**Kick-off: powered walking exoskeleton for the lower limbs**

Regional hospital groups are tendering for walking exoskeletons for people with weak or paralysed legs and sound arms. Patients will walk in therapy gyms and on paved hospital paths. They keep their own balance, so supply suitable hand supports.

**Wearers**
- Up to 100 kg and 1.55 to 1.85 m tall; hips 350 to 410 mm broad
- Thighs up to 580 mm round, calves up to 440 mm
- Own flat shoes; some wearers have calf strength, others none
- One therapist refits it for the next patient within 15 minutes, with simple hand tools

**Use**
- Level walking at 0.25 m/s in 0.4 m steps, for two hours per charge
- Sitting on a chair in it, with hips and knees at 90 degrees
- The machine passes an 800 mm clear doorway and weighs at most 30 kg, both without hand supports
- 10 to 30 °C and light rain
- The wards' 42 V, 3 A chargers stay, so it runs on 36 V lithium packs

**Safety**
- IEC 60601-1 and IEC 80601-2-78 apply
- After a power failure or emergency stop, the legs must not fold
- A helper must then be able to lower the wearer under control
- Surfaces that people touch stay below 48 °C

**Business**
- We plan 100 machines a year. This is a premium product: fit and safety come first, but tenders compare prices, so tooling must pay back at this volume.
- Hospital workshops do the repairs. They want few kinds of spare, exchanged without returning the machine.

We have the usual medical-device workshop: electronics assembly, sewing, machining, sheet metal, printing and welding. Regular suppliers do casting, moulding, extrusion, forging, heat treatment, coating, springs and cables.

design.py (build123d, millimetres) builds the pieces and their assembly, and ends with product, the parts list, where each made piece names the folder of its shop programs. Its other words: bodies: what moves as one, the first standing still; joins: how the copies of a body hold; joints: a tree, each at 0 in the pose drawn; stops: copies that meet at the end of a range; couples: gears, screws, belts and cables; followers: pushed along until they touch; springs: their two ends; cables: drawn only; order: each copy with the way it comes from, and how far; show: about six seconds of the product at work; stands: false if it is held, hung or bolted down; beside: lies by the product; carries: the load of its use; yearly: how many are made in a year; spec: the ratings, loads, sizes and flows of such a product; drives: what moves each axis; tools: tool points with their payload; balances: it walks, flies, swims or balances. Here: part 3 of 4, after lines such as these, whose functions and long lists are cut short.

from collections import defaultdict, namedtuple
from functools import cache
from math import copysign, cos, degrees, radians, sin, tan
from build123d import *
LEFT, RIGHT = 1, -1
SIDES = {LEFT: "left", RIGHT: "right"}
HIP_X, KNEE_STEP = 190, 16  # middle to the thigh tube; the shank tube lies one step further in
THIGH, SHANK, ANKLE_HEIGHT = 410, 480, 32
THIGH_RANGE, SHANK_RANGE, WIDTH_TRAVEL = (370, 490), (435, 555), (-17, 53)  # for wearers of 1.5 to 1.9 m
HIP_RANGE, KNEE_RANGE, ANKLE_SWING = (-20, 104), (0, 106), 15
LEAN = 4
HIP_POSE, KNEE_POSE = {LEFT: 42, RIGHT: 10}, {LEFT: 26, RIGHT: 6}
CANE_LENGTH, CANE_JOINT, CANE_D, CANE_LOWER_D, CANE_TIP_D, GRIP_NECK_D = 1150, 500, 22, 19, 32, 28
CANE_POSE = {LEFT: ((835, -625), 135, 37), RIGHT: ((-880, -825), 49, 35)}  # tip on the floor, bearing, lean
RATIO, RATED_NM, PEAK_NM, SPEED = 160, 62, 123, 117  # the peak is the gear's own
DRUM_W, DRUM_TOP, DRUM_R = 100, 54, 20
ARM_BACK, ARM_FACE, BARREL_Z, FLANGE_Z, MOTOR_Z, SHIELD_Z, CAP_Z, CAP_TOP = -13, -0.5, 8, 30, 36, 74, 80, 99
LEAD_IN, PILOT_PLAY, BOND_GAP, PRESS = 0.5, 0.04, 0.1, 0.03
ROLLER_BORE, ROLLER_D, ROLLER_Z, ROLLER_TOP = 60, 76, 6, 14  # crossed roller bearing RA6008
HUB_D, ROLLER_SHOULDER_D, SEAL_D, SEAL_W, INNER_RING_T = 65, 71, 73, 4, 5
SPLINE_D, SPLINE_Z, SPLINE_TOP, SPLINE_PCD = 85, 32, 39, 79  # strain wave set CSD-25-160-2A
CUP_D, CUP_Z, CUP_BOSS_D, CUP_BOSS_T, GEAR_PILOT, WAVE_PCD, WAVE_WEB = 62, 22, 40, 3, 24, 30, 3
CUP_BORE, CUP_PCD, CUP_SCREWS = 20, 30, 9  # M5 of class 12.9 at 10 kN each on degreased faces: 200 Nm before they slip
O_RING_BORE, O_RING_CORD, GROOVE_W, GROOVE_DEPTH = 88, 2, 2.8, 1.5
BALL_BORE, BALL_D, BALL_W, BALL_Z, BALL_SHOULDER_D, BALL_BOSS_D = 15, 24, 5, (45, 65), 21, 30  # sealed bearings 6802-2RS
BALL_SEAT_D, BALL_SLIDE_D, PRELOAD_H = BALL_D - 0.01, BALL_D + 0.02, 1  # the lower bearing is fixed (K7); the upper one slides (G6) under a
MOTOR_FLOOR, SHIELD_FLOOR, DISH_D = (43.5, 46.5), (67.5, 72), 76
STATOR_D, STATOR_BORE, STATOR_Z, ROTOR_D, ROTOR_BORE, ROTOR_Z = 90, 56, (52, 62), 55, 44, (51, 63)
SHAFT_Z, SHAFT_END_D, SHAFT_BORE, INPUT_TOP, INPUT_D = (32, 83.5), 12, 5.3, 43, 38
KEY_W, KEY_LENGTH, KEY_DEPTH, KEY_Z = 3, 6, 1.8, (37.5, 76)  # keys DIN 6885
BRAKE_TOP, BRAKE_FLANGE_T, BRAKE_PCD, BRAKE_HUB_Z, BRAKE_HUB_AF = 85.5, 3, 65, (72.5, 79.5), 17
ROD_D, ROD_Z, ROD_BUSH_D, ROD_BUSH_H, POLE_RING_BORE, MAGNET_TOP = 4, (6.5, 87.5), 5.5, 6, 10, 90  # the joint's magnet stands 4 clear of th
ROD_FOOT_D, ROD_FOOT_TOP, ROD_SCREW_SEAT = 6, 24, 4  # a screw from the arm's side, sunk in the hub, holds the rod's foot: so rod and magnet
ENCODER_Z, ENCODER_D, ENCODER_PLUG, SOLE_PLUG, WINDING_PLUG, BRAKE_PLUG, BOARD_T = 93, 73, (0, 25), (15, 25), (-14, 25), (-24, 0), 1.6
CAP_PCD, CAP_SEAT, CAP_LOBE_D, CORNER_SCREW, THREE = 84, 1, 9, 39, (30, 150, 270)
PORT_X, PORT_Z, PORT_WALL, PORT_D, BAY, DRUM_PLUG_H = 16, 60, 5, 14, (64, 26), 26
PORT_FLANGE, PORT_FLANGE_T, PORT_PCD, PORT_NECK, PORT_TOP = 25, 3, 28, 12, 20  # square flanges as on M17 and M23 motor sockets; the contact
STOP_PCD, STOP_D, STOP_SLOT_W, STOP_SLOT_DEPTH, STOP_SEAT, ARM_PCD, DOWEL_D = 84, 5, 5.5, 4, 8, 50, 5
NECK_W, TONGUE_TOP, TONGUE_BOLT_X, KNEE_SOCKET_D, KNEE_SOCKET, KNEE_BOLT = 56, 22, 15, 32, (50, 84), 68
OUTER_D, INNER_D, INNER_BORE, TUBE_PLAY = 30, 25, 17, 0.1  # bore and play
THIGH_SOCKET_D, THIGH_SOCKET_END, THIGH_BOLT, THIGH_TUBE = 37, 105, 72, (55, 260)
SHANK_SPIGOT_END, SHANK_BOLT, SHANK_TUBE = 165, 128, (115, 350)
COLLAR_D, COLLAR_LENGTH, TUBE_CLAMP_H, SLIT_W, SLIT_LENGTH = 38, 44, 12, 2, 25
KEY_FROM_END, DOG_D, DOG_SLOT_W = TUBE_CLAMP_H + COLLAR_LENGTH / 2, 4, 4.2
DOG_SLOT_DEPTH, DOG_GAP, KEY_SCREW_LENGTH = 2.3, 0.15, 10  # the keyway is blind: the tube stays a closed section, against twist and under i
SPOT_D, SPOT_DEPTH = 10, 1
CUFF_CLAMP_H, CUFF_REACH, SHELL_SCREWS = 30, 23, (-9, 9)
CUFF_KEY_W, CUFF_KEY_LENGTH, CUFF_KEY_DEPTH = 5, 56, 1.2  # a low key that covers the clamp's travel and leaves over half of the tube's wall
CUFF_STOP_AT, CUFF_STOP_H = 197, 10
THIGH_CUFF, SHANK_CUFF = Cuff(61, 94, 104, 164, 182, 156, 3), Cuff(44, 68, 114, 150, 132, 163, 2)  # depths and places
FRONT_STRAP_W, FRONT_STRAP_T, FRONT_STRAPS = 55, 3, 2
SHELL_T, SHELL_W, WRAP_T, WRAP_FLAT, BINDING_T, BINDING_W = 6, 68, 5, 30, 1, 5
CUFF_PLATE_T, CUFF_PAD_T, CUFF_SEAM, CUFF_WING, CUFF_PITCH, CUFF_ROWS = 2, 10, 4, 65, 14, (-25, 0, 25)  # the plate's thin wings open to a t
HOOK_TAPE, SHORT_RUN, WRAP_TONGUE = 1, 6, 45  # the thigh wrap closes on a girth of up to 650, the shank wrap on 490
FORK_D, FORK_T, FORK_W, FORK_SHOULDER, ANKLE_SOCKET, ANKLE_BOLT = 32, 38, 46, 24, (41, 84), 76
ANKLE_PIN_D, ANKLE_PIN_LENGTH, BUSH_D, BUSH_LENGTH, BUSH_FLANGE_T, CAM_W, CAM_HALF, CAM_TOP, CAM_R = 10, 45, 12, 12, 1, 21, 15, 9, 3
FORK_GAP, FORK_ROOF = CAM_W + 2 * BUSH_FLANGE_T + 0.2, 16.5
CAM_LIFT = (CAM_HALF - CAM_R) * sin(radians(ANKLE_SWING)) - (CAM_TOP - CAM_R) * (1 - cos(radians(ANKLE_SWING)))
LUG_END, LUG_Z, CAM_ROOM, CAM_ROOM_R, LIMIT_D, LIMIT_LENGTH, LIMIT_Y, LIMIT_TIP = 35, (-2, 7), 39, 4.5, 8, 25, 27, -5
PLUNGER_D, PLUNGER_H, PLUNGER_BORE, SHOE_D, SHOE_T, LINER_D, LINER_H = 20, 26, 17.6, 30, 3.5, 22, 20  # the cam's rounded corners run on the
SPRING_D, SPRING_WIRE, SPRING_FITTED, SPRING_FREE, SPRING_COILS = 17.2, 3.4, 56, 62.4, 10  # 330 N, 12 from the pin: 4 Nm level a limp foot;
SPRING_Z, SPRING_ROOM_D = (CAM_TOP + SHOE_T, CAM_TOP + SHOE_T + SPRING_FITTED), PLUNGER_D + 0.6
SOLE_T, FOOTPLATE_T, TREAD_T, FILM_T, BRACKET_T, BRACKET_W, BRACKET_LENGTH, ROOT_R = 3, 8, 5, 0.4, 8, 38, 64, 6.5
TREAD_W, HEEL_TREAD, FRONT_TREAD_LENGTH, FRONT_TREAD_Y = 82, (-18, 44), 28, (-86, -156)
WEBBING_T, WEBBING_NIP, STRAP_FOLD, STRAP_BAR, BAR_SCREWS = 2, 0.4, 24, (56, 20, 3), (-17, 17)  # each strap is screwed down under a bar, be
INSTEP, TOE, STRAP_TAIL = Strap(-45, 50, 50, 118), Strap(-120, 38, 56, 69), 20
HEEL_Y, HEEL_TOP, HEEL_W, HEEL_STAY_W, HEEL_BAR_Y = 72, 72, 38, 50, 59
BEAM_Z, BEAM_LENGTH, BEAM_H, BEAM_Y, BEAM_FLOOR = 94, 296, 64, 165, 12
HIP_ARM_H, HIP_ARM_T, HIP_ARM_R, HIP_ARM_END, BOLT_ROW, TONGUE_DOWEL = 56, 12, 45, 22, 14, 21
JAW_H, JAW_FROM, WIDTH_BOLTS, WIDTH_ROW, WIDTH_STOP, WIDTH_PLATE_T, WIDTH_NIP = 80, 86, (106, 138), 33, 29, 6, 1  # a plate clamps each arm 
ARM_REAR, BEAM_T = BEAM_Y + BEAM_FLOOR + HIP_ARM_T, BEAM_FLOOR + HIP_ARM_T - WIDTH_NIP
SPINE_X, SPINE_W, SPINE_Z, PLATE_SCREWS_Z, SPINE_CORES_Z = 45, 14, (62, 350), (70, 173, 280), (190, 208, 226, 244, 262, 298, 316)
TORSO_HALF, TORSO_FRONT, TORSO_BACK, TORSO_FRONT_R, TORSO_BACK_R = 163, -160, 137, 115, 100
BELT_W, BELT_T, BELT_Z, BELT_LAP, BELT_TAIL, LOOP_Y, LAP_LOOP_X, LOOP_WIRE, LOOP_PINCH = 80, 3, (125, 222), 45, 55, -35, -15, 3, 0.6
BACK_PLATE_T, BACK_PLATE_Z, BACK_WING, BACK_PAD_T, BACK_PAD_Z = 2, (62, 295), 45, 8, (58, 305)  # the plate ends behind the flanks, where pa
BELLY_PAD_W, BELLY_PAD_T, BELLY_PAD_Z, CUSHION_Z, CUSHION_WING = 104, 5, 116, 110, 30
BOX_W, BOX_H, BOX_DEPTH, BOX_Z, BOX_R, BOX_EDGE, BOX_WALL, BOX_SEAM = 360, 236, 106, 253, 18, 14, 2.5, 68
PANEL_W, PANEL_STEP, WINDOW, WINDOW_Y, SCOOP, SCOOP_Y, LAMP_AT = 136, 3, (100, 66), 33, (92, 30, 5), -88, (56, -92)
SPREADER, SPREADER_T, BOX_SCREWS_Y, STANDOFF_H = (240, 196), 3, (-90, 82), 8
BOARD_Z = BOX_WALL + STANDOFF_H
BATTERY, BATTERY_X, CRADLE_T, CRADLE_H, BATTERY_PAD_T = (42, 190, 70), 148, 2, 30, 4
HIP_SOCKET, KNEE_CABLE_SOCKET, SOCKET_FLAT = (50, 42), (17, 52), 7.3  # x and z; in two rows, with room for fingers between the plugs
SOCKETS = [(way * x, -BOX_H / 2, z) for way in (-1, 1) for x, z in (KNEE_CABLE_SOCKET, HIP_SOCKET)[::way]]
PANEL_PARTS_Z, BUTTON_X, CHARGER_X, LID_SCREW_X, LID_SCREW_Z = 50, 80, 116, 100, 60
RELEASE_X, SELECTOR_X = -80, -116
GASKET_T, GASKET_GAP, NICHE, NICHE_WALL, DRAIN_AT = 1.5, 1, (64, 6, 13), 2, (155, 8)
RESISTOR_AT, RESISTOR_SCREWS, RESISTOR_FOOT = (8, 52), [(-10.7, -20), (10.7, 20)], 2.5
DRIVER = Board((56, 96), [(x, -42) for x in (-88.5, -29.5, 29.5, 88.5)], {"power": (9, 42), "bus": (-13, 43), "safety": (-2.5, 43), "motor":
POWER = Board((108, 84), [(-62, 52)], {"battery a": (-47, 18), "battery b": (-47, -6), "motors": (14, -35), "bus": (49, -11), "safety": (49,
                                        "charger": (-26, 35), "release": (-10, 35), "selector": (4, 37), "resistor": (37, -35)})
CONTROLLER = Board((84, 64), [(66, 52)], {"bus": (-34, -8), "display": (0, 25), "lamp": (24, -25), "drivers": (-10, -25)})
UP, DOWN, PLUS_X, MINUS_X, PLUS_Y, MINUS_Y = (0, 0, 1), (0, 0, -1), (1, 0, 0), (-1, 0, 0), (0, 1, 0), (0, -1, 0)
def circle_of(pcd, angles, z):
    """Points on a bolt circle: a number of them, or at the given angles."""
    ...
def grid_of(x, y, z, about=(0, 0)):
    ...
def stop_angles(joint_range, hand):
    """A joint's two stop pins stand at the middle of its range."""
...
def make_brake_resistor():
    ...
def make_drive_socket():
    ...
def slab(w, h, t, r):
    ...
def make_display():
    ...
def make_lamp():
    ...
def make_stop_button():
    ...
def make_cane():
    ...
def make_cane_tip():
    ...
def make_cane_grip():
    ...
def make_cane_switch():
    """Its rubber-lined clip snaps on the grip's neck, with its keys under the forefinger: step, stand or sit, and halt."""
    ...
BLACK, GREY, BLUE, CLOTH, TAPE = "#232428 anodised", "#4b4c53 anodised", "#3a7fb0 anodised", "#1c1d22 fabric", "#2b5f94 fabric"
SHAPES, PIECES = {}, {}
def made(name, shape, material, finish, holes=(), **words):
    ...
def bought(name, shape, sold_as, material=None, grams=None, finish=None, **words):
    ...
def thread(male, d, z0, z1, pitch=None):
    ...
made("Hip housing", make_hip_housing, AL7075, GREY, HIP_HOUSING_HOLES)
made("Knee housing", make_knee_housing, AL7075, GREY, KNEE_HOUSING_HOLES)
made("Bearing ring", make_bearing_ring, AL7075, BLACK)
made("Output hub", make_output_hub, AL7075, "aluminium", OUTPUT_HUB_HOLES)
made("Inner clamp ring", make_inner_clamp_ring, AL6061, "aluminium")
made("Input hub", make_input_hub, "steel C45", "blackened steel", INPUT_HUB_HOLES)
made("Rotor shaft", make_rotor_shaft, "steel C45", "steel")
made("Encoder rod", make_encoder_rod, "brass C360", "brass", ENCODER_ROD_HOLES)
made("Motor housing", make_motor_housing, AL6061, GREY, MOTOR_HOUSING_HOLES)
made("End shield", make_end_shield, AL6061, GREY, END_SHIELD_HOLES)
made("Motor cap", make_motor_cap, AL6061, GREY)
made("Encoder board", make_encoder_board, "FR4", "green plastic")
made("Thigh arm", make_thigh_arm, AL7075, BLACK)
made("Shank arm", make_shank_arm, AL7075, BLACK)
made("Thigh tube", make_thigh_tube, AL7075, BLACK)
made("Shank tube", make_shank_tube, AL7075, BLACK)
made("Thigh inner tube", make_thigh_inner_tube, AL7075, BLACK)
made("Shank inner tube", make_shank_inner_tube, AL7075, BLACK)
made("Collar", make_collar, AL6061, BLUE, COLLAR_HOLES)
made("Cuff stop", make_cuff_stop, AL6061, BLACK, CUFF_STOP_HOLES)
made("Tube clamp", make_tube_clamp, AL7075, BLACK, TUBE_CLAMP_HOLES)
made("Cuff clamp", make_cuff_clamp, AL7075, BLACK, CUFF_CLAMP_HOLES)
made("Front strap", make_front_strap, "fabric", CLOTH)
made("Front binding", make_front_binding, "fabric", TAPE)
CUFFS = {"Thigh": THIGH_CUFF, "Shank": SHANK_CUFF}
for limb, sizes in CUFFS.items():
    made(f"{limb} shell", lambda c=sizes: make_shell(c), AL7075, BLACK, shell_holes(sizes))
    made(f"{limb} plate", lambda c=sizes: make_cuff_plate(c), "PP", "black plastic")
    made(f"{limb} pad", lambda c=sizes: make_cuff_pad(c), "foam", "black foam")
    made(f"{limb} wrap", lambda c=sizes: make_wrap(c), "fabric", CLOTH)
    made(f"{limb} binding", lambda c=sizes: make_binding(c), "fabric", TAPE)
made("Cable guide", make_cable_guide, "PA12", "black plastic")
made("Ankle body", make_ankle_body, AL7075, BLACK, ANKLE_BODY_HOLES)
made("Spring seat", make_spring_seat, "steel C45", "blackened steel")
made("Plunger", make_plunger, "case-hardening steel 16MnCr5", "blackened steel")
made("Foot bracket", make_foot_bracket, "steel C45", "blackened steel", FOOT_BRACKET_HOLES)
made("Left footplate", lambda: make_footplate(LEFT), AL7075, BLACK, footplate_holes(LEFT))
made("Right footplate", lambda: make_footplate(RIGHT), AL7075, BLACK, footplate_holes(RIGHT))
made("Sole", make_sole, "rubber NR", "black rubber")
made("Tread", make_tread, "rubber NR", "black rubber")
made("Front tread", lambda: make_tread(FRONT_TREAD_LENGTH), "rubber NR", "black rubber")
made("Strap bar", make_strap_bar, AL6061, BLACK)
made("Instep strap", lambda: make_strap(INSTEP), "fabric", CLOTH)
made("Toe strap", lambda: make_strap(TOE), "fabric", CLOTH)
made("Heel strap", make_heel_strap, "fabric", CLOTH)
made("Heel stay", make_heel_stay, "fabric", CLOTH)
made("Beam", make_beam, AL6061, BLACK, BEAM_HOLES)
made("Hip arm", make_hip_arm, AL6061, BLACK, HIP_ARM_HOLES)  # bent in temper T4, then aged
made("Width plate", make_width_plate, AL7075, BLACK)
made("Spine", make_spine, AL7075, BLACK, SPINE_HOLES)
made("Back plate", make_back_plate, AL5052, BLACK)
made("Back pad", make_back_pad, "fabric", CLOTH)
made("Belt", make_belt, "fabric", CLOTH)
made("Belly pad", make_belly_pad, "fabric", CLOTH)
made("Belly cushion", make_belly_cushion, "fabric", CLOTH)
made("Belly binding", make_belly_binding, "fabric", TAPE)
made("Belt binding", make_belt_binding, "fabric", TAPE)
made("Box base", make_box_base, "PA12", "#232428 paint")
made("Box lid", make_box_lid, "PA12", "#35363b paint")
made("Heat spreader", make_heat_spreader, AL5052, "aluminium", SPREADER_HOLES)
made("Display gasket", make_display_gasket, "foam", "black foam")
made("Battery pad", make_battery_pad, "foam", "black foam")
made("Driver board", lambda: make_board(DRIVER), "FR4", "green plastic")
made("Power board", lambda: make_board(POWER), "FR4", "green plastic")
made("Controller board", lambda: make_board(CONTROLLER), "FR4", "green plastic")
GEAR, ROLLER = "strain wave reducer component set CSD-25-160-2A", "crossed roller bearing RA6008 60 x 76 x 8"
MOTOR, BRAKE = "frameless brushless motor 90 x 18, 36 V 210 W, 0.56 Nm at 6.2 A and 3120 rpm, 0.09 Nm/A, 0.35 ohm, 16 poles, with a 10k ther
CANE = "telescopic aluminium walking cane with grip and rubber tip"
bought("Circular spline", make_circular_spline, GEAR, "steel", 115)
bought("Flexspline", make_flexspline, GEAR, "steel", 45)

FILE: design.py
bought("Wave generator", make_wave_generator, GEAR, "steel", 80)
bought("Roller bearing outer", lambda: ring(68, ROLLER_D, ROLLER_Z, ROLLER_TOP), ROLLER, "steel", 50)
bought("Roller bearing inner", lambda: ring(ROLLER_BORE, 67.9, ROLLER_Z, ROLLER_TOP), ROLLER, "steel", 40)
bought("Ball bearing outer", lambda: turned(stepped([(BALL_D, 0, BALL_W)], ball_track(0.02), 0.3)), "BEARING 6802")
bought("Ball bearing inner", lambda: turned(stepped(ball_track(0), [(BALL_BORE, 0, BALL_W)], 0.3)), "BEARING 6802")
bought("Stator", make_stator, MOTOR, "steel", 340, "copper")
bought("Rotor", lambda: ring(ROTOR_BORE, ROTOR_D, *ROTOR_Z), MOTOR, "steel", 78)
bought("Brake", make_brake, BRAKE, "steel", 170)
bought("Brake disc", make_brake_disc, BRAKE, "steel", 21)
bought("Brake hub", make_brake_hub, BRAKE, "steel", 7)
bought("Wave spring", lambda: ring(19.5, BALL_D - 0.3, 0, PRELOAD_H, 0), "wave spring washer for a 24 mm bearing, 2.2 free, 120 N at 1.0", "spring steel", 0.5, "steel", flexible=True)
bought("Lip seal", make_lip_seal, "radial shaft seal 65 x 73 x 4 NBR", "rubber NBR", 6, "black rubber")
bought("Housing O ring", make_o_ring, f"ORING {O_RING_BORE}x{O_RING_CORD}")
bought("Key", make_key, "parallel key DIN 6885 A 3 x 3 x 6", "steel", 0.4)
bought("Cuff key", lambda: make_key(CUFF_KEY_LENGTH, CUFF_KEY_W), "low parallel key DIN 6885-3 A 5 x 3 x 56", "stainless steel", 6.5, "steel")
bought("Pole ring", make_pole_ring, "encoder magnet ring 26 x 3, 16 poles, on an aluminium hub with bore 10", "aluminium", 8, "dark grey plastic")
bought("Rod bush", lambda: flanged_bush(ROD_D + 0.12, ROD_BUSH_D + 0.05, ROD_BUSH_H, 9.5, 0.75), "flanged polymer plain bush 4 x 5.5 x 6", "acetal", 0.2, "dark grey plastic")  # 0.07 of play once pressed in
bought("Joint magnet", make_joint_magnet, "two-pole diametric encoder magnet 6 x 2.5 in an aluminium holder for a 4 mm shaft", "aluminium", 1)
bought("Stop pin", lambda: ring(0, STOP_D, 0, 20, 0.5), "hardened dowel pin ISO 8734 5 m6 x 20", "bearing steel 100Cr6", 3, "steel")
bought("Dowel", lambda: ring(0, DOWEL_D, 0, 16, 0.5), "hardened dowel pin ISO 8734 5 m6 x 16", "bearing steel 100Cr6", 2.4, "steel")
bought("Ankle pin", lambda: ring(0, ANKLE_PIN_D, 0, ANKLE_PIN_LENGTH, 1), "hardened dowel pin ISO 8734 10 m6 x 45, stainless C1", "stainless steel 420", 27, "steel")
bought("Board pillar", lambda: hexagon_part(5.5, 0, 18, [(3, -7, 0)], (3, 11, 18)), "hexagon spacer M3 x 18, male and female", "brass", 3.7, threads=[thread(True, 3, 0, -7), thread(False, 3, 18, 11)])
bought("Drum socket", lambda: port_flange((17, PORT_FLANGE_T, PORT_NECK), (14, PORT_NECK, PORT_TOP)), "keyed hybrid flange socket 25 x 25 with gasket, crimp contacts, 3 x 14 A and 12 signal poles", "aluminium", 14, "chrome", threads=[thread(True, 14, PORT_NECK, PORT_TOP, 1)])
bought("Drum plug", lambda: turned(stepped([(17, 0, 12), (14, 12, 21), (10, 21, DRUM_PLUG_H)], [(14, 0, 9), (LEG_CABLE_D, 9, DRUM_PLUG_H)], 0.3)), "keyed screened hybrid cable plug M14, 3 x 14 A and 12 signal poles", "brass", 14, "black plastic", threads=[thread(False, 14, 0, 9, 1)])
bought("Sensor socket", lambda: port_flange((10, PORT_FLANGE_T, PORT_TOP)), "keyed 4-pole sensor flange socket 25 x 25 with gasket", "aluminium", 12, "chrome")
bought("Blanking plug", port_flange, "blanking flange 25 x 25 with gasket", "PA6", 2, "black plastic")
bought("Key screw", lambda: turned(stepped([(DOG_D, -KEY_SCREW_LENGTH, -7), (6, -7, 0)], edge=0.3)), "dog-point set screw ISO 4028 M6 x 10 with locking patch", "steel", 1.5, threads=[thread(True, 6, 0, -7)])
bought("Cam lever", make_cam_lever, "quick-release cam lever 4 kN with stud M5 x 20", "aluminium", 18, BLACK, threads=[thread(True, 5, 0, -20)])
bought("Knob", make_knob, "star knob 24 with stud M5 x 20", "PA6", 10, "black plastic", threads=[thread(True, 5, 0, -20)])
bought("Cable clip", make_p_clip, "cushioned cable P-clip 7 mm for M6", "steel", 5, "black rubber")
bought("Ankle bush", lambda: flanged_bush(ANKLE_PIN_D + 0.08, BUSH_D + PRESS, BUSH_LENGTH, 18, BUSH_FLANGE_T), "PTFE-lined flanged dry bush 10 x 12 x 12", "bronze", 4)  # 0.05 of play once pressed in
bought("Plunger bush", lambda: ring(PLUNGER_D + 0.07, LINER_D + 0.04, 0, LINER_H), "PTFE-lined dry bush 20 x 22 x 20", "bronze", 10)
bought("Limit screw", make_limit_screw, f"ISO4026 M{LIMIT_D}x{LIMIT_LENGTH}")  # a locking patch keeps its setting
HOOK_TAPES = {"Thigh": (wrap_band(THIGH_CUFF), -3), "Shank": (wrap_band(SHANK_CUFF), -3), "Front": (FRONT_STRAP, -3), "Belt": (BELT, -3), "Instep": (strap_band(INSTEP), -4), "Toe": (strap_band(TOE), -4)}

for where, sizes in HOOK_TAPES.items():
    bought(f"{where} hook tape", lambda s=sizes: make_hook_tape(*s), f"sew-on hook tape, cut for the {where.lower()} closure", "fabric", 3, CLOTH)
bought("Sole sensor", make_sole_sensor, "force-sensing film with heel and toe pads", "PET", 3, "black plastic")
bought("Lead clip", make_lead_clip, "self-adhesive cable clip 2 mm", "PA6", 0.5, "black plastic")
bought("Cable tie", make_cable_tie, "cable tie 3.6 x 140", "PA6", 0.5, "black plastic", flexible=True)
bought("Belt loop", make_belt_loop, "pinching strap slider clip 82 mm", "stainless steel", 20, "chrome")
bought("Lap loop", lambda: make_belt_loop(2 * BELT_T + HOOK_TAPE), "strap keeper clip 82 mm for two layers", "stainless steel", 22, "chrome")
bought("Battery", lambda: slab(*BATTERY, 8), "lithium-ion battery pack 10S2P 36 V 5 Ah with protection board, fuse and thermistor", "PVC", 1000, "blue plastic")
bought("Thermal pad", lambda: slab(*THERMAL_PAD, 2), "ultra-soft thermal gap pad 36 x 50 x 6", "silicone", 21, "grey rubber")
bought("Brake resistor", make_brake_resistor, "aluminium-housed braking resistor 10 ohm, 1200 J in 5 s", "aluminium", 30)
bought("Lid gasket", make_lid_gasket, "self-adhesive EPDM foam sealing strip 2.3 x 1.5", "foam", 1, "black foam")
bought("Display", make_display, "serial touch display 4.7 inch 12 V 1.5 W", "glass", 110, "#d8d2bd plastic")
bought("Lamp", make_lamp, "LED 5")
bought("Stop button", make_stop_button, "emergency stop mushroom switch 16 mm, two normally closed contacts, 60 V 3 A, with panel seal", "PA6", 22, "red plastic", threads=[thread(True, 16, 0, -12, 1)])
bought("Drive socket", make_drive_socket, "hybrid panel socket M16, 3 x 14 A and 12 signal poles, one each of key codes A, B, C and D", "brass", 20, "chrome", threads=[thread(True, 16, 0, -10, 1), thread(True, 16, 2, 10, 1)])
bought("Drive plug", lambda: turned(stepped([(20, 0, 14), (17, 14, 30), (10, 30, 38)], [(16, 0, 9), (LEG_CABLE_D, 9, 38)], 0.3)), "screened hybrid cable plug M16, 3 x 14 A and 12 signal poles, one each of key codes A, B, C and D", "PA6", 24, "black plastic", threads=[thread(False, 16, 0, 9, 1)])
bought("Power button", lambda: turned(stepped([(12, -18, 0), (15, 0, 2), (9, 2, 5)], edge=0.3)), "latching push switch 12 mm, 48 V 3 A", "stainless steel", 10, "chrome", threads=[thread(True, 12, 0, -10, 1)])
bought("Release switch", lambda: turned(stepped([(12, -18, 0), (15, 0, 4)], edge=0.3)), "spring-return key switch 12 mm, 48 V 2 A", "brass", 12, "chrome", threads=[thread(True, 12, 0, -10, 1)])
bought("Release selector", lambda: turned(stepped([(12, -18, 0), (15, 0, 2), (11, 2, 12)], edge=0.3)), "sealed rotary switch 12 mm with knob, one pole, five ways, break before make, 48 V 1 A", "brass", 12, "black plastic", threads=[thread(True, 12, 0, -10, 1)])
bought("Charge socket", lambda: turned(stepped([(12, -14, 0), (15, 0, 5)], [(2, -14, -5), (8, -5, 5)], 0.3)), "keyed charge socket 12 mm, 42 V 3 A", "brass", 9, "chrome", threads=[thread(True, 12, 0, -10, 1)])
bought("Panel nut", lambda: hexagon_part(15, 0, 3, bore=(12, 0, 3)), "panel nut M12 x 1", "brass", 2, "chrome", threads=[thread(False, 12, 0, 3, 1)])
bought("Large panel nut", lambda: hexagon_part(19, 0, 3, bore=(16, 0, 3)), "panel nut M16 x 1", "brass", 3, "chrome", threads=[thread(False, 16, 0, 3, 1)])
bought("Standoff", lambda: ring(3, 4.2, 0, STANDOFF_H, 0), f"STANDOFF M3x{STANDOFF_H}")
bought("Insert M3", lambda: ring(3, 4, -4, 0, 0), "INSERT M3x4")
bought("Insert M4", lambda: ring(4, 5, -6, 0, 0), "INSERT M4x6")
bought("Lock nut", lambda: hexagon_part(8, 0, 4.7, [(7.5, 4.7, 6.2)], (5, 0, 6.2)), "ISO7040 M5")
bought("Washer", lambda: ring(6.4, 12, 0, 1.6, 0), "ISO7089 M6")
bought("Small washer", lambda: ring(5.3, 10, 0, 1, 0), "ISO7089 M5")
bought("Cane", make_cane, CANE, "aluminium", 310, BLACK)
bought("Cane grip", make_cane_grip, CANE, "PP", 110, "black plastic")
bought("Cane tip", make_cane_tip, CANE, "rubber", 30, "black rubber")
bought("Cane switch", make_cane_switch, "clip-on Bluetooth handlebar remote with three keys, self-powered", "ABS", 14, "black plastic")
made("Ankle spring", lambda: ring(SPRING_D - 2 * SPRING_WIRE, SPRING_D, 0, SPRING_FITTED, 0), "spring steel", "steel")
HEADS = {"Cap screw": "ISO4762", "Button screw": "ISO7380", "Sunk screw": "ISO10642"}


def screw(head, m, length):
    name = f"{head} M{m}x{length}"
    if name not in PIECES:
        bought(name, lambda: make_screw(HEADS[head], m, length), f"{HEADS[head]} M{m}x{length}")
    return name


# ---- Putting it together. Each bench builds one group, and notes every copy's place, body, join and way in.
# Screws are of class 10.9 (12.9 in the gear) and go in with medium threadlocker; the cross bolts have lock nuts.
# Keys (in P9 seats), ball bearings' bores (on k5) and lip seals get their press from these fits and are drawn at nominal size
PLACES, BODIES, JOINS, ORDER = defaultdict(list), defaultdict(list, pelvis=[]), [], []
JOINTS, STOPS, COUPLES, DRIVES, FOLLOWERS, SPRINGS, CABLES = [], [], [], [], [], [], []


def facing(at, way):
    """The place of a piece that stands at a point with its z along a way."""
    return Plane(at, z_dir=way).location


def point(frame, at=(0, 0, 0)):
    return (frame * Pos(*at)).position


def direction(frame, way):
    return point(frame, way) - frame.position


class Bench:
    def __init__(self, name, frame, body, steps=None):
        self.name, self.frame, self.body, self.steps = name, frame, body, steps or []

    def copy(self, piece, at=Pos(), body=None, join=None):
        PLACES[piece].append(self.frame * at)
        name = f"{piece}-{len(PLACES[piece])}"
        BODIES[body or self.body].append(name)
        if join:
            JOINS.append([name, *join])
        return name

    def step(self, names, way=UP, travel=100, **words):
        moves = words or ({"from": direction(self.frame, way), "travel": travel} if self.steps else {})
        self.steps.append({"put": names, **moves})
        return names

    def put(self, piece, at=Pos(), way=UP, travel=100, body=None, join=None, **words):
        return self.step([self.copy(piece, at, body, join)], way, travel, **words)[0]

    def put_all(self, piece, spots, way=UP, travel=60, body=None, join=None, z=None):
        """Copies that stand on points (at height z, if given) and come in along their own axes."""
        return self.step([self.copy(piece, facing(p if z is None else (*p[:2], z), way), body, join) for p in spots], way, travel)

    def bolt_across(self, at, d, length, way=UP):
        """An M5 bolt and lock nut through a spot-faced round of diameter d."""
        reach = Vector(way) * (d / 2 - SPOT_DEPTH)
        self.put_all(screw("Button screw", 5, length), [Vector(at) - reach], -Vector(way))
        self.put_all("Lock nut", [Vector(at) + reach], way, 20)

    def mount(self, other, way=UP, travel=100, **words):
        ORDER.append({"group": other.name, "steps": other.steps})
        self.step([f"@{other.name}"], way, travel, **words)


def cable(d, *ways, finish="black rubber"):
    """Each way is a body, a frame, and the (point, heading) pairs of the cable in that frame."""
    CABLES.append({"d": d, "finish": finish, "through": [[body, point(frame, p), direction(frame, h).normalized()] for body, frame, *stations in ways for p, h in stations]})


def build_motor(name, frame, fixed, side, second_port):
    spinning = f"{name} rotor"
    rotor = Bench(spinning, frame, spinning)
    shaft = rotor.put("Rotor shaft")
    magnets = rotor.put("Rotor", way=DOWN, join=(shaft, "glue"))
    outer_rings = []
    for z, way in zip(BALL_Z, (DOWN, UP)):
        outer_rings.append(rotor.copy("Ball bearing outer", Pos(0, 0, z), fixed))
        rotor.step([rotor.copy("Ball bearing inner", Pos(0, 0, z), join=(shaft, "press")), outer_rings[-1]], way)
    rotor.step([rotor.copy("Key", Pos(SHAFT_END_D / 2 - KEY_DEPTH, 0, z), join=(shaft, "press")) for z in KEY_Z], PLUS_X, 40)

    motor = Bench(f"{name} motor", frame, fixed)
    housing = motor.put("Motor housing")
    stator = motor.put("Stator", join=(housing, "glue"))
    # The leads are drawn out through the port, crimped and clicked into the socket in the open; it is then screwed down without turning.
    # They are cut 60 long and reach either port, so that a spare motor fits the left and the right.
    for port, x in (("Drum socket", side * PORT_X), (second_port, -side * PORT_X)):
        motor.put_all(port, [(x, DRUM_TOP, PORT_Z)], PLUS_Y)
    motor.put_all(screw("Button screw", 3, 8), [(x, y + PORT_FLANGE_T, z) for x, y, z in PORT_SCREWS], PLUS_Y)
    motor.mount(rotor)
    JOINS.append([outer_rings[0], housing, "press"])
    motor.put("Wave spring", Pos(0, 0, BALL_Z[1] + BALL_W))
    motor.put("End shield")
    motor.put_all(screw("Sunk screw", 4, 16), grid_of(CORNER_SCREW, CORNER_SCREW, CAP_Z))
    motor.put("Input hub", way=DOWN, body=spinning, join=(shaft, "press"))
    wave = motor.put("Wave generator", way=DOWN, body=spinning)
    motor.put_all(screw("Cap screw", 3, 6), INPUT_HUB_HOLES[0].at, DOWN, body=spinning, z=SPLINE_TOP - WAVE_WEB)
    motor.step([motor.copy("Brake"), motor.copy("Brake disc", body=spinning), motor.copy("Brake hub", body=spinning)])
    motor.put_all("Board pillar", circle_of(BRAKE_PCD, THREE, SHIELD_FLOOR[1] + BRAKE_FLANGE_T))
    motor.put("Pole ring", body=spinning, join=(shaft, "press"))
    return motor, stator, magnets, wave, shaft


def build_drive(name, frame, fixed, moving, side, housing_piece, joint_range, pose, hand):
    """One joint module. hand: the sign of the turn about the drive's z that bends the joint."""
    turn = Rot(0, 0, hand * pose)
    turned_spots = lambda spots: [tuple(point(turn, p)) for p in spots]
    drive = Bench(f"{name} drive", frame, fixed)
    housing = drive.put(housing_piece)
    drive.step([drive.copy("Roller bearing outer"), drive.copy("Roller bearing inner", body=moving)], DOWN)
    hub = drive.put("Output hub", turn, DOWN, body=moving)
    drive.put("Inner clamp ring", turn, body=moving)
    drive.put_all(screw("Cap screw", 3, 12), turned_spots(INNER_RING_SCREWS), body=moving, z=ROLLER_TOP + INNER_RING_T)
    bearing_ring = drive.put("Bearing ring", way=DOWN)
    drive.put_all(screw("Sunk screw", 3, 16), BEARING_RING_HOLES[0].at, DOWN)
    drive.put("Lip seal", way=DOWN, join=(bearing_ring, "press"))
    pins = drive.put_all("Stop pin", circle_of(STOP_PCD, stop_angles(joint_range, hand), BARREL_Z + STOP_SEAT), DOWN, join=(housing, "press"))
    drive.put_all("Dowel", turned_spots(OUTPUT_HUB_HOLES[1].at), DOWN, body=moving, join=(hub, "press"), z=ARM_FACE + OUTPUT_HUB_HOLES[1].depth)
    rod = drive.put("Encoder rod", body=moving)
    drive.put_all(screw("Cap screw", 3, 12), [(0, 0, ARM_FACE - 3 + ROD_SCREW_SEAT)], DOWN, body=moving)
    cup = drive.put("Flexspline", turn, body=moving)
    drive.put_all(screw("Cap screw", 5, 12), turned_spots(circle_of(CUP_PCD, CUP_SCREWS, CUP_Z + CUP_BOSS_T)), travel=80, body=moving)
    drive.put("Circular spline")
    drive.put_all(screw("Cap screw", 3, 12), circle_of(SPLINE_PCD, 12, SPLINE_TOP))
    drive.put("Housing O ring", Pos(0, 0, MOTOR_Z - GROOVE_DEPTH / 2))
    at_knee = housing_piece == "Knee housing"
    motor, stator, magnets, wave, shaft = build_motor(name, frame, fixed, side, "Sensor socket" if at_knee else "Blanking plug")
    drive.mount(motor)
    drive.put_all(screw("Cap screw", 4, 16), grid_of(CORNER_SCREW, CORNER_SCREW, FLANGE_Z), DOWN)
    drive.put("Rod bush", Pos(0, 0, SHAFT_Z[1]), body=f"{name} rotor", join=(shaft, "press"))  # goes over the rod's tip in plain view; steadies it, and keeps the gear's grease from the brake
    drive.put("Joint magnet", body=moving, join=(rod, "glue"))
    drive.put("Encoder board", Pos(0, 0, ENCODER_Z + BOARD_T) * Rot(0, 180, 0))
    drive.put_all(screw("Button screw", 3, 6), circle_of(BRAKE_PCD, THREE, ENCODER_Z + BOARD_T))
    drive.put("Motor cap")
    drive.put_all(screw("Sunk screw", 3, 25), MOTOR_CAP_HOLES[0].at)

    axis, travel = direction(frame, (0, 0, hand)), [end - pose for end in joint_range]
    JOINTS.append({"name": name, "type": "hinge", "on": fixed, "moves": moving, "at": point(frame, (0, 0, ROLLER_Z)), "axis": axis, "range": travel})
    JOINTS.append({"name": f"{name} rotor", "type": "hinge", "on": fixed, "moves": f"{name} rotor", "at": point(frame, (0, 0, BALL_Z[0])), "axis": axis})
    COUPLES.append({"follows": f"{name} rotor", "drive": name, "ratio": -RATIO, "between": [wave, cup], "unit": True})
    DRIVES.append({"joint": name, "by": [stator, magnets], "rated": RATED_NM, "peak": PEAK_NM, "speed": SPEED, "brake": True})

    # From the socket, the phases go over the iron to the end winding and the other cores to the encoder board, where brake and winding thermistor are plugged in.
    x, winding = side * PORT_X, STATOR_Z[1] + 2
    into = lambda plug: ((-plug[0], plug[1] + 4, ENCODER_Z - 2.5), MINUS_Y)
    from_port = lambda way: [((way * (PORT_X - 2), DRUM_TOP, PORT_Z + 1), MINUS_Y), ((way * 12, 45, 67), (-way * 0.3, -0.8, 1)), ((way * 8, 39, 76), (-way * 0.3, -0.2, 1))]
    cable(2, (fixed, frame, ((x + side * 3, DRUM_TOP, winding), MINUS_Y), ((x + side * 3, 37, winding), MINUS_Y)), finish="red plastic")
    cable(1.2, (fixed, frame, ((28, 0, BRAKE_TOP - 6), PLUS_X), ((35, 0, BRAKE_TOP - 0.5), UP), ((4 - BRAKE_PLUG[0], BRAKE_PLUG[1], ENCODER_Z - 2.5), MINUS_X)), finish="blue plastic")
    cable(1.6, (fixed, frame, *from_port(side), into(ENCODER_PLUG)), finish="grey plastic")
    cable(1, (fixed, frame, ((3, 38, winding + 2), UP), ((4, 37.5, 77), (0.2, 0, 1)), into(WINDING_PLUG)), finish="yellow plastic")
    if at_knee:
        cable(1.2, (fixed, frame, *from_port(-side), into(SOLE_PLUG)), finish="grey plastic")
    return drive, housing, pins[0], travel


def station(side, down, flipped=False):
    """A place on a link's tube, in the link's frame: z along the tube, x outward, y backward (forward if flipped)."""
    return Plane((0, -down, 0), x_dir=UP, z_dir=(0, -side if flipped else side, 0)).location


def fit_cuff(bench, limb, side, tube, flipped=False):
    """The clamp gets its shell, goes over the tube's end onto a key that takes the leg's twist, and is drawn up by its knob. Gives what the wrap needs later."""
    sizes = CUFFS[limb]
    at = station(side, sizes.clamp_at, flipped)
    cuff = Bench(f"{SIDES[side]} {limb.lower()} cuff", bench.frame * at, bench.body)
    ears_back = Rot(180 * flipped, 0, 0)
    cuff.put("Cuff clamp", ears_back, join=(tube, "clamp"))
    middle = station(side, sizes.wrap_at, flipped)
    cuff.put(f"{limb} shell", at.inverse() * middle, MINUS_X, 20)
    cuff.put_all(screw("Sunk screw", 4, 12), [(-CUFF_REACH - SHELL_T, 0, z) for z in SHELL_SCREWS], MINUS_X, 20)
    cuff.put_all("Knob", [point(ears_back, CUFF_CLAMP_HOLES[0].at[0])], PLUS_X)
    bench.put("Cuff key", station(side, sizes.key_at) * Pos(OUTER_D / 2 - CUFF_KEY_DEPTH, 0, 0), travel=20, join=(tube, "glue"))
    bench.mount(cuff, MINUS_Y, 260)
    return limb, bench.frame * middle, bench.body


def fit_wrap(robot, limb, at, body):
    """The wrap goes round the padded plate, which six screws draw through it onto the shell: so the limb is held both ways."""
    sizes = CUFFS[limb]
    cuff = Bench(f"{body} wrap", at, body, robot.steps)
    wrap = cuff.put(f"{limb} wrap", in_place="wound")
    for piece in ("binding", "hook tape"):
        cuff.put(f"{limb} {piece}", join=(wrap, "sew"), in_place="wound")
    cuff.put(f"{limb} plate", way=MINUS_Y, travel=60)
    cuff.put(f"{limb} pad", way=MINUS_Y, travel=60, join=(wrap, "glue"))
    cuff.put_all(screw("Button screw", 4, 12), seat_screws(sizes, sizes.depth + WEBBING_NIP - CUFF_PLATE_T), MINUS_Y, 25)
    for k in range(FRONT_STRAPS * (limb == "Thigh")):
        lower = Pos(0, 0, -copysign(sizes.width / 2 + (k + 0.5) * FRONT_STRAP_W, at.z_axis.direction.Z))
        wrap = cuff.put("Front strap", lower, join=(wrap, "sew"), in_place="wound")
        for piece in ("binding", "hook tape"):
            cuff.put(f"Front {piece}", lower, join=(wrap, "sew"), in_place="wound")


def fit_collar(bench, side, tube, end):
    bench.put("Collar", station(side, end - KEY_FROM_END), MINUS_Y, join=(tube, "glue"))
    at = station(side, end - TUBE_CLAMP_H / 2, True)
    bench.put("Tube clamp", at, MINUS_Y, join=(tube, "clamp"))
    keeper = TUBE_CLAMP_HOLES[-1]  # keeps the clamp on the tube when its lever is open
    bench.put_all(screw("Button screw", 4, 5), [point(at * Pos(0, keeper.step[1]), keeper.at[0])], direction(at, MINUS_Y), 20)
    bench.put("Cam lever", at * Pos(*TUBE_CLAMP_HOLES[0].at[0]) * Rot(0, 90, 0))


def telescope(bench, name, link, upper, lower, tubes, end, length, limits):
    """Keys an inner tube that has been slid in, and notes the slide."""
    key = bench.put("Key screw", bench.frame.inverse() * link * facing((0, KEY_FROM_END - end, DOG_SLOT_DEPTH - DOG_GAP - INNER_D / 2 - KEY_SCREW_LENGTH), DOWN), DOWN, 10, upper)
    travel = [limit - length for limit in limits]
    JOINTS.append({"name": name, "type": "slide", "on": upper, "moves": lower, "at": point(link, (0, -end, 0)), "axis": direction(link, MINUS_Y), "range": travel, "holds_by": tubes})  # the cam lever pinches them together
    STOPS.extend({"joint": name, "at": stop, "between": [key, tubes[1]]} for stop in travel)


def build_foot(side, frame):
    word = SIDES[side]
    foot = Bench(f"{word} foot", frame, f"{word} foot")
    top = sole_frame(side)
    plate = foot.put(f"{word.title()} footplate")
    bracket = foot.put("Foot bracket")
    foot.put_all(screw("Sunk screw", 5, 16), footplate_holes(side)[0].at, DOWN)
    foot.put("Sole sensor", top, join=(plate, "glue"))
    tread = foot.put("Tread", top * Pos(0, sum(HEEL_TREAD) / 2), join=(plate, "glue"))
    ball, _ = foot.step([foot.copy("Front tread", top * Pos(0, y), join=(plate, "glue")) for y in FRONT_TREAD_Y])
    foot.put("Lead clip", top * Pos(side * LEAD_CLIP_X, FILM_PLUG[1], 0), join=(plate, "glue"))
    straps = {}
    for where, strap in (("Toe", TOE), ("Instep", INSTEP)):
        at = top * Pos(0, strap.y) * Rot(0, 0, 180 * (side == LEFT)) * Rot(90, 0, 0)
        straps[where] = foot.put(f"{where} strap", at, in_place="wound")
        foot.put(f"{where} hook tape", at, join=(straps[where], "sew"), in_place="wound")
    stay = foot.put("Heel stay", top * Plane.YZ.location)
    for y in BARS_Y:
        bar = top * Pos(0, y, WEBBING_T - WEBBING_NIP)
        foot.put("Strap bar", bar, path=[direction(frame, (0, 0, 10)), direction(frame, (0, -280, 0))])
        foot.put_all(screw("Sunk screw", 3, 12), [point(bar, p) for p in STRAP_BAR_HOLES[0].at], travel=20)
    heel = foot.put("Heel strap", top * Pos(0, 0, HEEL_TOP - HEEL_W / 2), PLUS_Y, 200, join=(straps["Instep"], "sew"))
    JOINS.append([heel, stay, "sew"])
    foot.put("Sole", top * Pos(0, 0, -FOOTPLATE_T - SOLE_T), DOWN, join=(plate, "glue"))

    lower, plunging = f"{word} lower shank", f"{word} plunger"
    ankle = Bench(f"{word} ankle", frame, lower)
    fork = ankle.put("Ankle body")
    ankle.put("Plunger bush", Pos(0, 0, FORK_ROOF), DOWN, join=(fork, "press"))
    for way in (-1, 1):
        ankle.put("Ankle bush", facing((way * FORK_GAP / 2, 0, 0), (-way, 0, 0)), join=(fork, "press"), path=[direction(frame, (-way * (BUSH_LENGTH + 2), 0, 0)), direction(frame, (0, 0, -40))])
    tube = ankle.put("Shank inner tube", Plane((0, 0, ANKLE_SOCKET[0]), x_dir=(0, side, 0), z_dir=(side, 0, 0)).location, join=(fork, "glue"))
    ankle.bolt_across((0, 0, ANKLE_BOLT), FORK_D, 40, (side, 0, 0))
    ankle.put_all("Limit screw", [(0, y, LIMIT_TIP + LIMIT_LENGTH) for y in (-LIMIT_Y, LIMIT_Y)], travel=40)
    ankle.put("Spring seat", Pos(0, 0, SPRING_Z[1]), DOWN)
    spring = ankle.put("Ankle spring", Pos(0, 0, SPRING_Z[0]), DOWN)
    plunger = ankle.put("Plunger", Pos(0, 0, CAM_TOP), DOWN, body=plunging)
    ankle.mount(foot, DOWN, 130)
    ankle.put("Ankle pin", facing((-side * ANKLE_PIN_LENGTH / 2, 0, 0), (side, 0, 0)), (side, 0, 0), 60, foot.body, (bracket, "press"))
    JOINTS.append({"name": f"{word} ankle", "type": "hinge", "on": lower, "moves": foot.body, "at": point(frame), "axis": MINUS_X, "range": [-ANKLE_SWING, ANKLE_SWING], "holds_by": [plunger, bracket]})
    JOINTS.append({"name": plunging, "type": "slide", "on": lower, "moves": plunging, "at": point(frame, (0, 0, CAM_TOP)), "axis": direction(frame, UP), "range": [0, round(CAM_LIFT + 0.1, 1)]})
    STOPS.extend({"joint": f"{word} ankle", "at": end, "between": [bracket, fork]} for end in (-ANKLE_SWING, ANKLE_SWING))
    FOLLOWERS.append({"joint": plunging, "between": [plunger, bracket], "toward": -1})
    SPRINGS.append({"copy": spring, "from": [plunging, point(frame, (0, 0, SPRING_Z[0]))], "to": [lower, point(frame, (0, 0, SPRING_Z[1]))]})
    return ankle, tube, [tread, ball]


HIP_HEIGHT = ANKLE_HEIGHT + SHANK * cos(radians(HIP_POSE[RIGHT] - LEAN - KNEE_POSE[RIGHT])) + THIGH * cos(radians(HIP_POSE[RIGHT] - LEAN))
PELVIS = Pos(0, 0, HIP_HEIGHT) * Rot(LEAN, 0, 0)
BOX = PELVIS * Plane((0, BEAM_Y, BOX_Z), x_dir=MINUS_X, z_dir=PLUS_Y).location
GUIDE_AT = THIGH_TUBE[1] - TUBE_CLAMP_H - COLLAR_LENGTH - GUIDE_H / 2
Leg = namedtuple("Leg", "hip thigh knee shank foot")


def leg_frames(side):
    hip = PELVIS * Plane((side * HIP_X, 0, 0), x_dir=(0, side, 0), z_dir=(side, 0, 0)).location
    thigh = hip * Rot(0, 0, -side * HIP_POSE[side])
    knee = thigh * Pos(0, -THIGH, -KNEE_STEP)
    shank = knee * Rot(0, 0, side * KNEE_POSE[side])
    return Leg(hip, thigh, knee, shank, shank * Plane((0, -SHANK, 0), x_dir=(0, 0, side), z_dir=PLUS_Y).location)

def build_leg(side):
    word, frames = SIDES[side], leg_frames(side)
    hip_body, thigh_body, lower_thigh, shank_body = (f"{word} {link}" for link in ("hip arm", "thigh", "lower thigh", "shank"))
    hip, hip_housing, hip_pin, hip_travel = build_drive(f"{word} hip", frames.hip, hip_body, thigh_body, side, "Hip housing", HIP_RANGE, HIP_POSE[side], -side)
    knee, knee_housing, knee_pin, knee_travel = build_drive(f"{word} knee", frames.knee, lower_thigh, shank_body, side, "Knee housing", KNEE_RANGE, KNEE_POSE[side], side)
    tongue = HIP_HOUSING_HOLES[-1]
    hip.put_all("Dowel", tongue.at, join=(hip_housing, "press"), z=TONGUE_TOP - tongue.depth)
    arm_screws = [(x, y, z + ARM_HOLES[2].step[1]) for x, y, z in ARM_HOLES[2].at]

    shank = Bench(f"{word} lower leg", frames.shank, shank_body)
    shank_arm = shank.put("Shank arm")
    shank_tube = shank.put("Shank tube", way=MINUS_Y, join=(shank_arm, "glue"))
    shank.bolt_across((0, -SHANK_BOLT, 0), OUTER_D, 35)
    socket = Bench(f"{word} knee", frames.thigh, lower_thigh)
    socket.mount(knee)
    thigh_inner = socket.put("Thigh inner tube", Pos(0, KNEE_SOCKET[0] - THIGH, 0), PLUS_Y, join=(knee_housing, "glue"))
    socket.bolt_across((0, KNEE_BOLT - THIGH, 0), KNEE_SOCKET_D, 40)
    shank.mount(socket)
    shank.put_all(screw("Cap screw", 5, 16), arm_screws, DOWN)
    wraps = [fit_cuff(shank, "Shank", side, shank_tube, flipped=True)]
    stop = station(side, CUFF_STOP_AT)  # a loosened cuff comes down on this ring, still on its key
    shank.put("Cuff stop", stop, MINUS_Y, 200)
    shank.put_all(screw("Button screw", 4, 5), [point(stop, (0, OUTER_D / 2 + 5, 0))], direction(stop, PLUS_Y), 20)
    fit_collar(shank, side, shank_tube, SHANK_TUBE[1])
    shank.put("Cable tie", station(side, TIE_AT), join=(shank_tube, "clamp"), in_place="tied")
    ankle, shank_inner, treads = build_foot(side, frames.foot)
    shank.mount(ankle, MINUS_Y, 200)
    telescope(shank, f"{word} shank length", frames.shank, shank_body, ankle.body, [shank_tube, shank_inner], SHANK_TUBE[1], SHANK, SHANK_RANGE)

    leg = Bench(f"{word} leg", frames.thigh, thigh_body)
    thigh_arm = leg.put("Thigh arm")
    thigh_tube = leg.put("Thigh tube", way=MINUS_Y, join=(thigh_arm, "glue"))
    leg.bolt_across((0, -THIGH_BOLT, 0), THIGH_SOCKET_D, 45)
    leg.mount(hip)
    leg.put_all(screw("Cap screw", 5, 16), arm_screws, DOWN)
    wraps.append(fit_cuff(leg, "Thigh", side, thigh_tube))
    leg.put("Cable guide", station(side, GUIDE_AT), MINUS_Y, join=(thigh_tube, "glue"))
    fit_collar(leg, side, thigh_tube, THIGH_TUBE[1])
    leg.mount(shank, MINUS_Y, 200)
    telescope(leg, f"{word} thigh length", frames.thigh, thigh_body, lower_thigh, [thigh_tube, thigh_inner], THIGH_TUBE[1], THIGH, THIGH_RANGE)
    STOPS.extend({"joint": f"{word} hip", "at": end, "between": [thigh_arm, hip_pin]} for end in hip_travel)
    STOPS.extend({"joint": f"{word} knee", "at": end, "between": [shank_arm, knee_pin]} for end in knee_travel)
    return leg, wraps, treads


def plug_of(board, name, k=0, above=12):
    """Where a lead enters a board's plug, in the box."""
    return (board.at[k][0] + board.plugs[name][0], board.at[k][1] + board.plugs[name][1], BOARD_Z + BOARD_T + above)


def build_box(robot):
    box = Bench("box", BOX, "pelvis", robot.steps)
    base = box.put("Box base")
    chassis = Bench("chassis", BOX * Pos(0, 0, BOX_WALL), "pelvis")
    spreader = chassis.put("Heat spreader")
    chassis.step([chassis.copy("Standoff", Pos(*p), join=(spreader, "press")) for p in STANDOFF_SPOTS], DOWN, 20)
    chassis.put("Brake resistor", Pos(*RESISTOR_AT, SPREADER_T))
    chassis.put_all(screw("Button screw", 3, 5), SPREADER_HOLES[0].at, z=SPREADER_T + RESISTOR_FOOT)
    box.mount(chassis)
    box.put_all(screw("Button screw", 5, 16), [(x, y, BOX_WALL + SPREADER_T) for x in (-SPINE_X, SPINE_X) for y in BOX_SCREWS_Y], travel=100)
    box.step([box.copy("Thermal pad", Pos(x, y, BOX_WALL + SPREADER_T), join=(spreader, "glue")) for x, y in DRIVER.at])
    for piece, board in (("Driver board", DRIVER), ("Power board", POWER), ("Controller board", CONTROLLER)):
        box.step([box.copy(piece, Pos(x, y, BOARD_Z)) for x, y in board.at])
    box.put_all(screw("Button screw", 3, 6), STANDOFF_SPOTS, travel=100, z=BOARD_Z + BOARD_T)
    box.step([box.copy("Drive socket", Pos(*p) * Rot(90, 0, 0)) for p in SOCKETS], MINUS_Y, 30)
    box.put_all("Large panel nut", [(x, y + BOX_WALL, z) for x, y, z in SOCKETS], PLUS_Y, 25)
    for piece, x in (("Power button", BUTTON_X), ("Charge socket", CHARGER_X), ("Release switch", RELEASE_X), ("Release selector", SELECTOR_X)):
        box.put_all(piece, [(x, -BOX_H / 2, PANEL_PARTS_Z)], MINUS_Y, 30)
        box.put_all("Panel nut", [(x, BOX_WALL - BOX_H / 2, PANEL_PARTS_Z)], PLUS_Y, 25)
    box.put_all("Stop button", [(0, BOX_H / 2, PANEL_PARTS_Z)], PLUS_Y, 40)
    box.put_all("Large panel nut", [(0, BOX_H / 2 - BOX_WALL, PANEL_PARTS_Z)], MINUS_Y, 35)
    for x in (-BATTERY_X, BATTERY_X):
        battery = box.put("Battery", Pos(x, 0, BOX_WALL))
        box.put("Battery pad", Pos(x, 0, BATTERY_TOP), join=(battery, "glue"))

    cover = Bench("lid", BOX, "pelvis")
    lid = cover.put("Box lid")
    posts = grid_of(*DISPLAY_SCREWS, DISPLAY_Z, (0, WINDOW_Y))
    cover.put_all("Insert M3", posts, DOWN, join=(lid, "press"))  # all inserts are knurled and melted in
    for way in (-1, 1):
        cover.put_all("Insert M4", [(x, way * (BOX_H / 2 - BOX_WALL - 0.05), LID_SCREW_Z) for x in (-LID_SCREW_X, LID_SCREW_X)], (0, way, 0), 20, join=(lid, "press"))
    cover.put("Display gasket", Pos(0, WINDOW_Y, LID_INSIDE - GASKET_T), DOWN, join=(lid, "glue"))
    cover.put("Display", Pos(0, WINDOW_Y, DISPLAY_Z), DOWN)
    cover.put_all(screw("Button screw", 3, 6), posts, DOWN, z=DISPLAY_Z - BOARD_T)
    cover.put("Lamp", Pos(*LAMP_AT, LID_INSIDE - 1), DOWN, join=(lid, "glue"))
    box.put("Lid gasket", Pos(0, 0, BOX_SEAM - GASKET_GAP), join=(base, "glue"))
    box.mount(cover)
    for way in (-1, 1):
        box.put_all(screw("Button screw", 4, 8), [(x, way * BOX_H / 2, LID_SCREW_Z) for x in (-LID_SCREW_X, LID_SCREW_X)], (0, way, 0), 20)
    box.put_all("Drive plug", [(x, y - 2, z) for x, y, z in SOCKETS], MINUS_Y, 30)


def build_robot():
    robot = Bench("robot", PELVIS, "pelvis")
    beam_at = Plane((0, BEAM_Y, BEAM_Z), x_dir=MINUS_X, z_dir=PLUS_Y).location
    robot.put("Beam", beam_at)
    robot.step([robot.copy("Spine", Pos(x, 0, 0)) for x in (-SPINE_X, SPINE_X)], MINUS_Y)
    robot.put_all(screw("Sunk screw", 6, 25), [point(beam_at, (x, y, z - BEAM_HOLES[0].step[1])) for x, y, z in BEAM_HOLES[0].at], PLUS_Y)
    plate = robot.put("Back plate", Pos(0, 0, sum(BACK_PLATE_Z) / 2), MINUS_Y)
    robot.put_all(screw("Button screw", 5, 12), [(x, TORSO_BACK - BACK_PLATE_T, z) for x in (-SPINE_X, SPINE_X) for z in PLATE_SCREWS_Z], MINUS_Y)
    wraps, treads = [], {}
    for side, word in SIDES.items():
        body, arm_at = f"{word} hip arm", Pos(0, 0, BEAM_Z) * Rot(0, 0 if side == LEFT else 180, 0)
        arm = robot.put("Hip arm", arm_at, PLUS_Y, 250, body)
        stop, = robot.put_all(screw("Cap screw", 4, 10), [(side * WIDTH_STOP, ARM_REAR, BEAM_Z)], PLUS_Y, body=body)
        clamp = robot.put("Width plate", arm_at * Pos(0, ARM_REAR) * Rot(-90, 0, 0), PLUS_Y)
        spots = [(side * x, ARM_REAR + WIDTH_PLATE_T, BEAM_Z + z) for x, z, _ in WIDTH_PLATE_HOLES[0].at]
        robot.put_all("Small washer", spots, PLUS_Y)
        robot.put_all(screw("Cap screw", 5, 20), [(x, y + 1, z) for x, y, z in spots], PLUS_Y)
        JOINTS.append({"name": f"{word} hip width", "type": "slide", "on": "pelvis", "moves": body, "at": point(PELVIS, (side * WIDTH_BOLTS[0], ARM_REAR, BEAM_Z)), "axis": (side, 0, 0), "range": WIDTH_TRAVEL, "holds_by": [arm, clamp]})
        STOPS.extend({"joint": f"{word} hip width", "at": end, "between": [stop, clamp]} for end in WIDTH_TRAVEL)
        leg, leg_wraps, treads[side] = build_leg(side)
        wraps += leg_wraps
        robot.mount(leg, path=[(-side * 10, 0, 0), direction(PELVIS, (0, -400, 0))])
        hip = Bench(body, leg_frames(side).hip, body, robot.steps)
        seats = grid_of(side * TONGUE_BOLT_X, BOLT_ROW, TONGUE_TOP + HIP_ARM_T, (0, BEAM_Z))
        hip.put_all("Washer", seats[:3])
        hip.put("Cable clip", Pos(*seats[3]))
        hip.put_all(screw("Cap screw", 6, 25), seats, z=TONGUE_TOP + HIP_ARM_T + 1.6)
        for drum in (hip, Bench(body, leg_frames(side).knee, f"{word} lower thigh", robot.steps)):
            drum.put_all("Drum plug", [(side * PORT_X, DRUM_TOP + PORT_NECK, PORT_Z)], PLUS_Y, 20)
    build_box(robot)
    robot.put("Back pad", Pos(0, 0, sum(BACK_PAD_Z) / 2), MINUS_Y, 250, join=(plate, "glue"))  # it lies on hook tape that is bonded to the plate
    belts = []
    for z in BELT_Z:
        belts.append(robot.put("Belt", Pos(0, 0, z), join=(plate, "glue"), in_place="threaded"))  # on hook tape too
        robot.put("Belt hook tape", Pos(0, 0, z), join=(belts[-1], "sew"), in_place="threaded")
        robot.step([robot.copy("Belt loop", Pos(side * (TORSO_HALF + BELT_T / 2), LOOP_Y, z), join=(belts[-1], "clamp")) for side in SIDES], along=belts[-1])
    robot.put("Lap loop", Pos(LAP_LOOP_X, (TORSO_FRONT + BELLY_Y) / 2, BELT_Z[1]) * Rot(0, 0, 90), join=(belts[1], "clamp"), along=belts[1])
    robot.put("Belly cushion", Pos(0, 0, CUSHION_Z), PLUS_Y, 60, join=(belts[0], "sew"))
    belly = robot.put("Belly pad", Pos(0, 0, BELLY_PAD_Z), MINUS_Y, 40, join=(belts[0], "sew"))
    for half in (0, 180):
        robot.put("Belly binding", Pos(0, 0, BELLY_PAD_Z) * Rot(0, half, 0), MINUS_Y, 40, join=(belly, "sew"))
    for half, r in ((0, TORSO_FRONT_R + BELT_T), (180, TORSO_FRONT_R + 2 * BELT_T + HOOK_TAPE)):
        at = Pos(0, 0, BELT_Z[0]) * Rot(0, half, 0) * Pos(-FRONT_FLAT / 2, BELLY_Y + r) * Rot(0, 0, -BELT_TAIL) * Pos(0, -r)
        robot.put("Belt binding", at, MINUS_Y, 40, join=(belts[0], "sew"))
    for wrap in wraps:
        fit_wrap(robot, *wrap)
    robot.frame = Pos()
    for tip, bearing, lean in CANE_POSE.values():
        at = Pos(*tip, CANE_TIP_D / 2) * Rot(0, 0, bearing) * Rot(0, lean, 0) * Rot(0, 0, 90 - bearing)
        grip, *_ = robot.step([robot.copy(piece, at) for piece in ("Cane grip", "Cane", "Cane tip")], MINUS_Y, 300)
    robot.put("Cane switch", at, direction(at, MINUS_X), 40, join=(grip, "snap"))
    ORDER.extend(robot.steps)
    return treads


TREADS = build_robot()

# Supply rails
#   36 V battery: two 10S2P packs in parallel, 360 Wh, 30 A, each with its protection board; XT60 plugs and a 30 A fuse on the power board.
#   36 V motor bus: from the fuse through relay K1 to the four drivers (XT30). Each draws 5.8 A at rated torque and speed and is limited to 7 A, 28 A in all,
#     which gives the peak torque up to 55 deg/s. The phases carry 6.2 A rated and 12.2 A at the peak, and need 32 V at full speed.
#   36 V brakes, 0.7 A: from the power button through a 1 A fuse and the stop button's second contact; it has no link from the motor bus.
#   12 V logic, 1 A: from the converter on the power board, behind the power button; feeds controller, display and the drivers' processors.
#   12 V gates, 0.2 A: from the logic rail through the stop button's first contact; feeds the gate drivers and K1's coil.
#   3.3 V, 0.1 A: a step-down module on the controller and on each driver, which also feeds its encoder board and sole sensor.
#   42 V charger, 3 A: from the charge socket through its own fuse and diode to the packs.
# Each leg cable has a plug at both ends, coded at the box. Its three 1 mm2 phases lie in one screen, its signal cores in another.
# Each motor: the three-phase bridge of its driver, motor lead, box socket, leg cable and drum socket.
# Each brake: switch Q7 of its driver, 0.17 A from the brake rail, by the signal lead, a pair of the leg cable and the encoder board.
# Each encoder board (motor sine and cosine, joint angle, sole sensor, winding and drum thermistors): filtered inputs of its driver, by the signal lead and the leg cable.
# Heat: from 41 C in a drum, 100 C in a winding or 80 C at a bridge the buzzer warns and the gait slows; at 48, 120 or 100 C it ends the step and stands on its brakes.
# Sole sensors: a 2 mm lead up the shank to the knee drum's socket, and on to that drum's encoder board.
# Stop button: with no processor in the way, it kills the gate drivers, opens K1 and drops all four brakes. A branched safety lead takes both rails to the drivers.
#   The controller reads it, and closes K1 again only on a new command, once a resistor has charged the bus; a PTC fuse cuts that resistor off if the bus is shorted.
# Braking energy: back to the packs through K1 or the diode across it; above 45 V a chopper, fed by the bus itself, burns it in the brake resistor.
# Release switch: while a helper holds its key, it opens the one brake that the selector beside it points to, from the packs or the charger through a fuse of its own,
#   whatever else is off. The same line shorts that motor's phases, so that the joint gives way at about 10 deg/s under 62 Nm; the other three stay braked.
#   The selector's fifth way feeds all four of these lines, through a diode each on the power board.
# Cane switch: the wearer's commands reach the controller by radio.
# The power board gives the controller 12 V and its three readings; a branched lead takes 12 V and CAN on to the four drivers.
# Each knee cable slides in its thigh guide; for a longer thigh, more of the loop behind the pelvis is drawn through its clip.


def wire_leg(side):
    word, frames = SIDES[side], leg_frames(side)
    hip_body, thigh_body, lower_thigh = (f"{word} {link}" for link in ("hip arm", "thigh", "lower thigh"))
    sided = lambda *stations: [((side * p[0], *p[1:]), (side * h[0], *h[1:])) for p, h in stations]
    plug_z = BOX_Z - BOX_H / 2 - 12
    out_of_plug = lambda x, depth: [((x, BEAM_Y + depth, plug_z), DOWN), ((x, BEAM_Y + depth, plug_z - 32), DOWN)]
    into_drum = [((PORT_X, DRUM_TOP + PORT_NECK + high, PORT_Z), MINUS_Y) for high in (DRUM_PLUG_H + 3, 10)]
    cable(LEG_CABLE_D, ("pelvis", PELVIS, *sided(*out_of_plug(*HIP_SOCKET), ((115, 205, 28), (1, -0.3, 0)))),
          (hip_body, PELVIS, *sided(((230, 160, 52), (0.6, -0.5, 0.8)), ((248, 62, 130), MINUS_Y))), (hip_body, frames.hip, *sided(*into_drum)))
    eye = (TONGUE_BOLT_X, BEAM_Z + BOLT_ROW + P_CLIP_EYE[1], TONGUE_TOP + HIP_ARM_T + P_CLIP_EYE[2])
    cable(LEG_CABLE_D, ("pelvis", PELVIS, *sided(*out_of_plug(*KNEE_CABLE_SOCKET), ((120, 225, -KNEE_CABLE_SAG), (1, -0.1, 0)))),
          (hip_body, PELVIS, *sided(((222, 185, 85), (0.2, -0.5, 1)))),
          (hip_body, frames.hip, *sided(((eye[0] + 10, *eye[1:]), MINUS_X), ((eye[0] - 10, *eye[1:]), MINUS_X), ((-52 - HIP_BOW[side] / 2, 80, 72), (-0.4, -1, 0.3)), ((-64 - HIP_BOW[side] / 2, 0, 84 + HIP_BOW[side]), (0.2, -1, 0)))),
          (thigh_body, frames.thigh, *sided(((-6, -125, 46), (0.3, -1, -0.5)), ((GUIDE_EYE[1], 8 - GUIDE_AT, GUIDE_EYE[0]), MINUS_Y), ((GUIDE_EYE[1], -8 - GUIDE_AT, GUIDE_EYE[0]), MINUS_Y), ((26, -THIGH_TUBE[1], 36), (0.2, -1, 0.3)))),
          (lower_thigh, frames.knee, *sided(*into_drum)))
    film = point(sole_frame(side), (side * FILM_PLUG[0], *FILM_PLUG[1:]))
    clip = point(sole_frame(side), (side * (LEAD_CLIP_X + 5), *FILM_PLUG[1:]))
    tied = [(((OUTER_D + LEAD_D + 1) / 2, end - TIE_AT, 0), PLUS_Y) for end in (-5, 5)]
    cable(LEAD_D, (f"{word} foot", frames.foot, (film, (side, 0, 0)), (clip, (side, 0, 0)), *sided(((-6, 50, 5), (0.3, 0, 1)))),
          (f"{word} lower shank", frames.foot, *sided(((0, 30, 70), UP))),
          (f"{word} shank", frames.shank, *sided(((SOLE_LEAD_BOW, -325, 0), PLUS_Y), *tied, ((38, -SHANK_CUFF.clamp_at, 0), PLUS_Y), ((34, -80, 6), PLUS_Y))),
          (lower_thigh, frames.knee, *sided(((56, 0, 18), PLUS_Y), ((40, 62, 22), (-0.6, 1, 0.3)), ((10, 88, 42), (-1, 0.2, 0.5)), ((-PORT_X, DRUM_TOP + PORT_TOP, PORT_Z), MINUS_Y))))
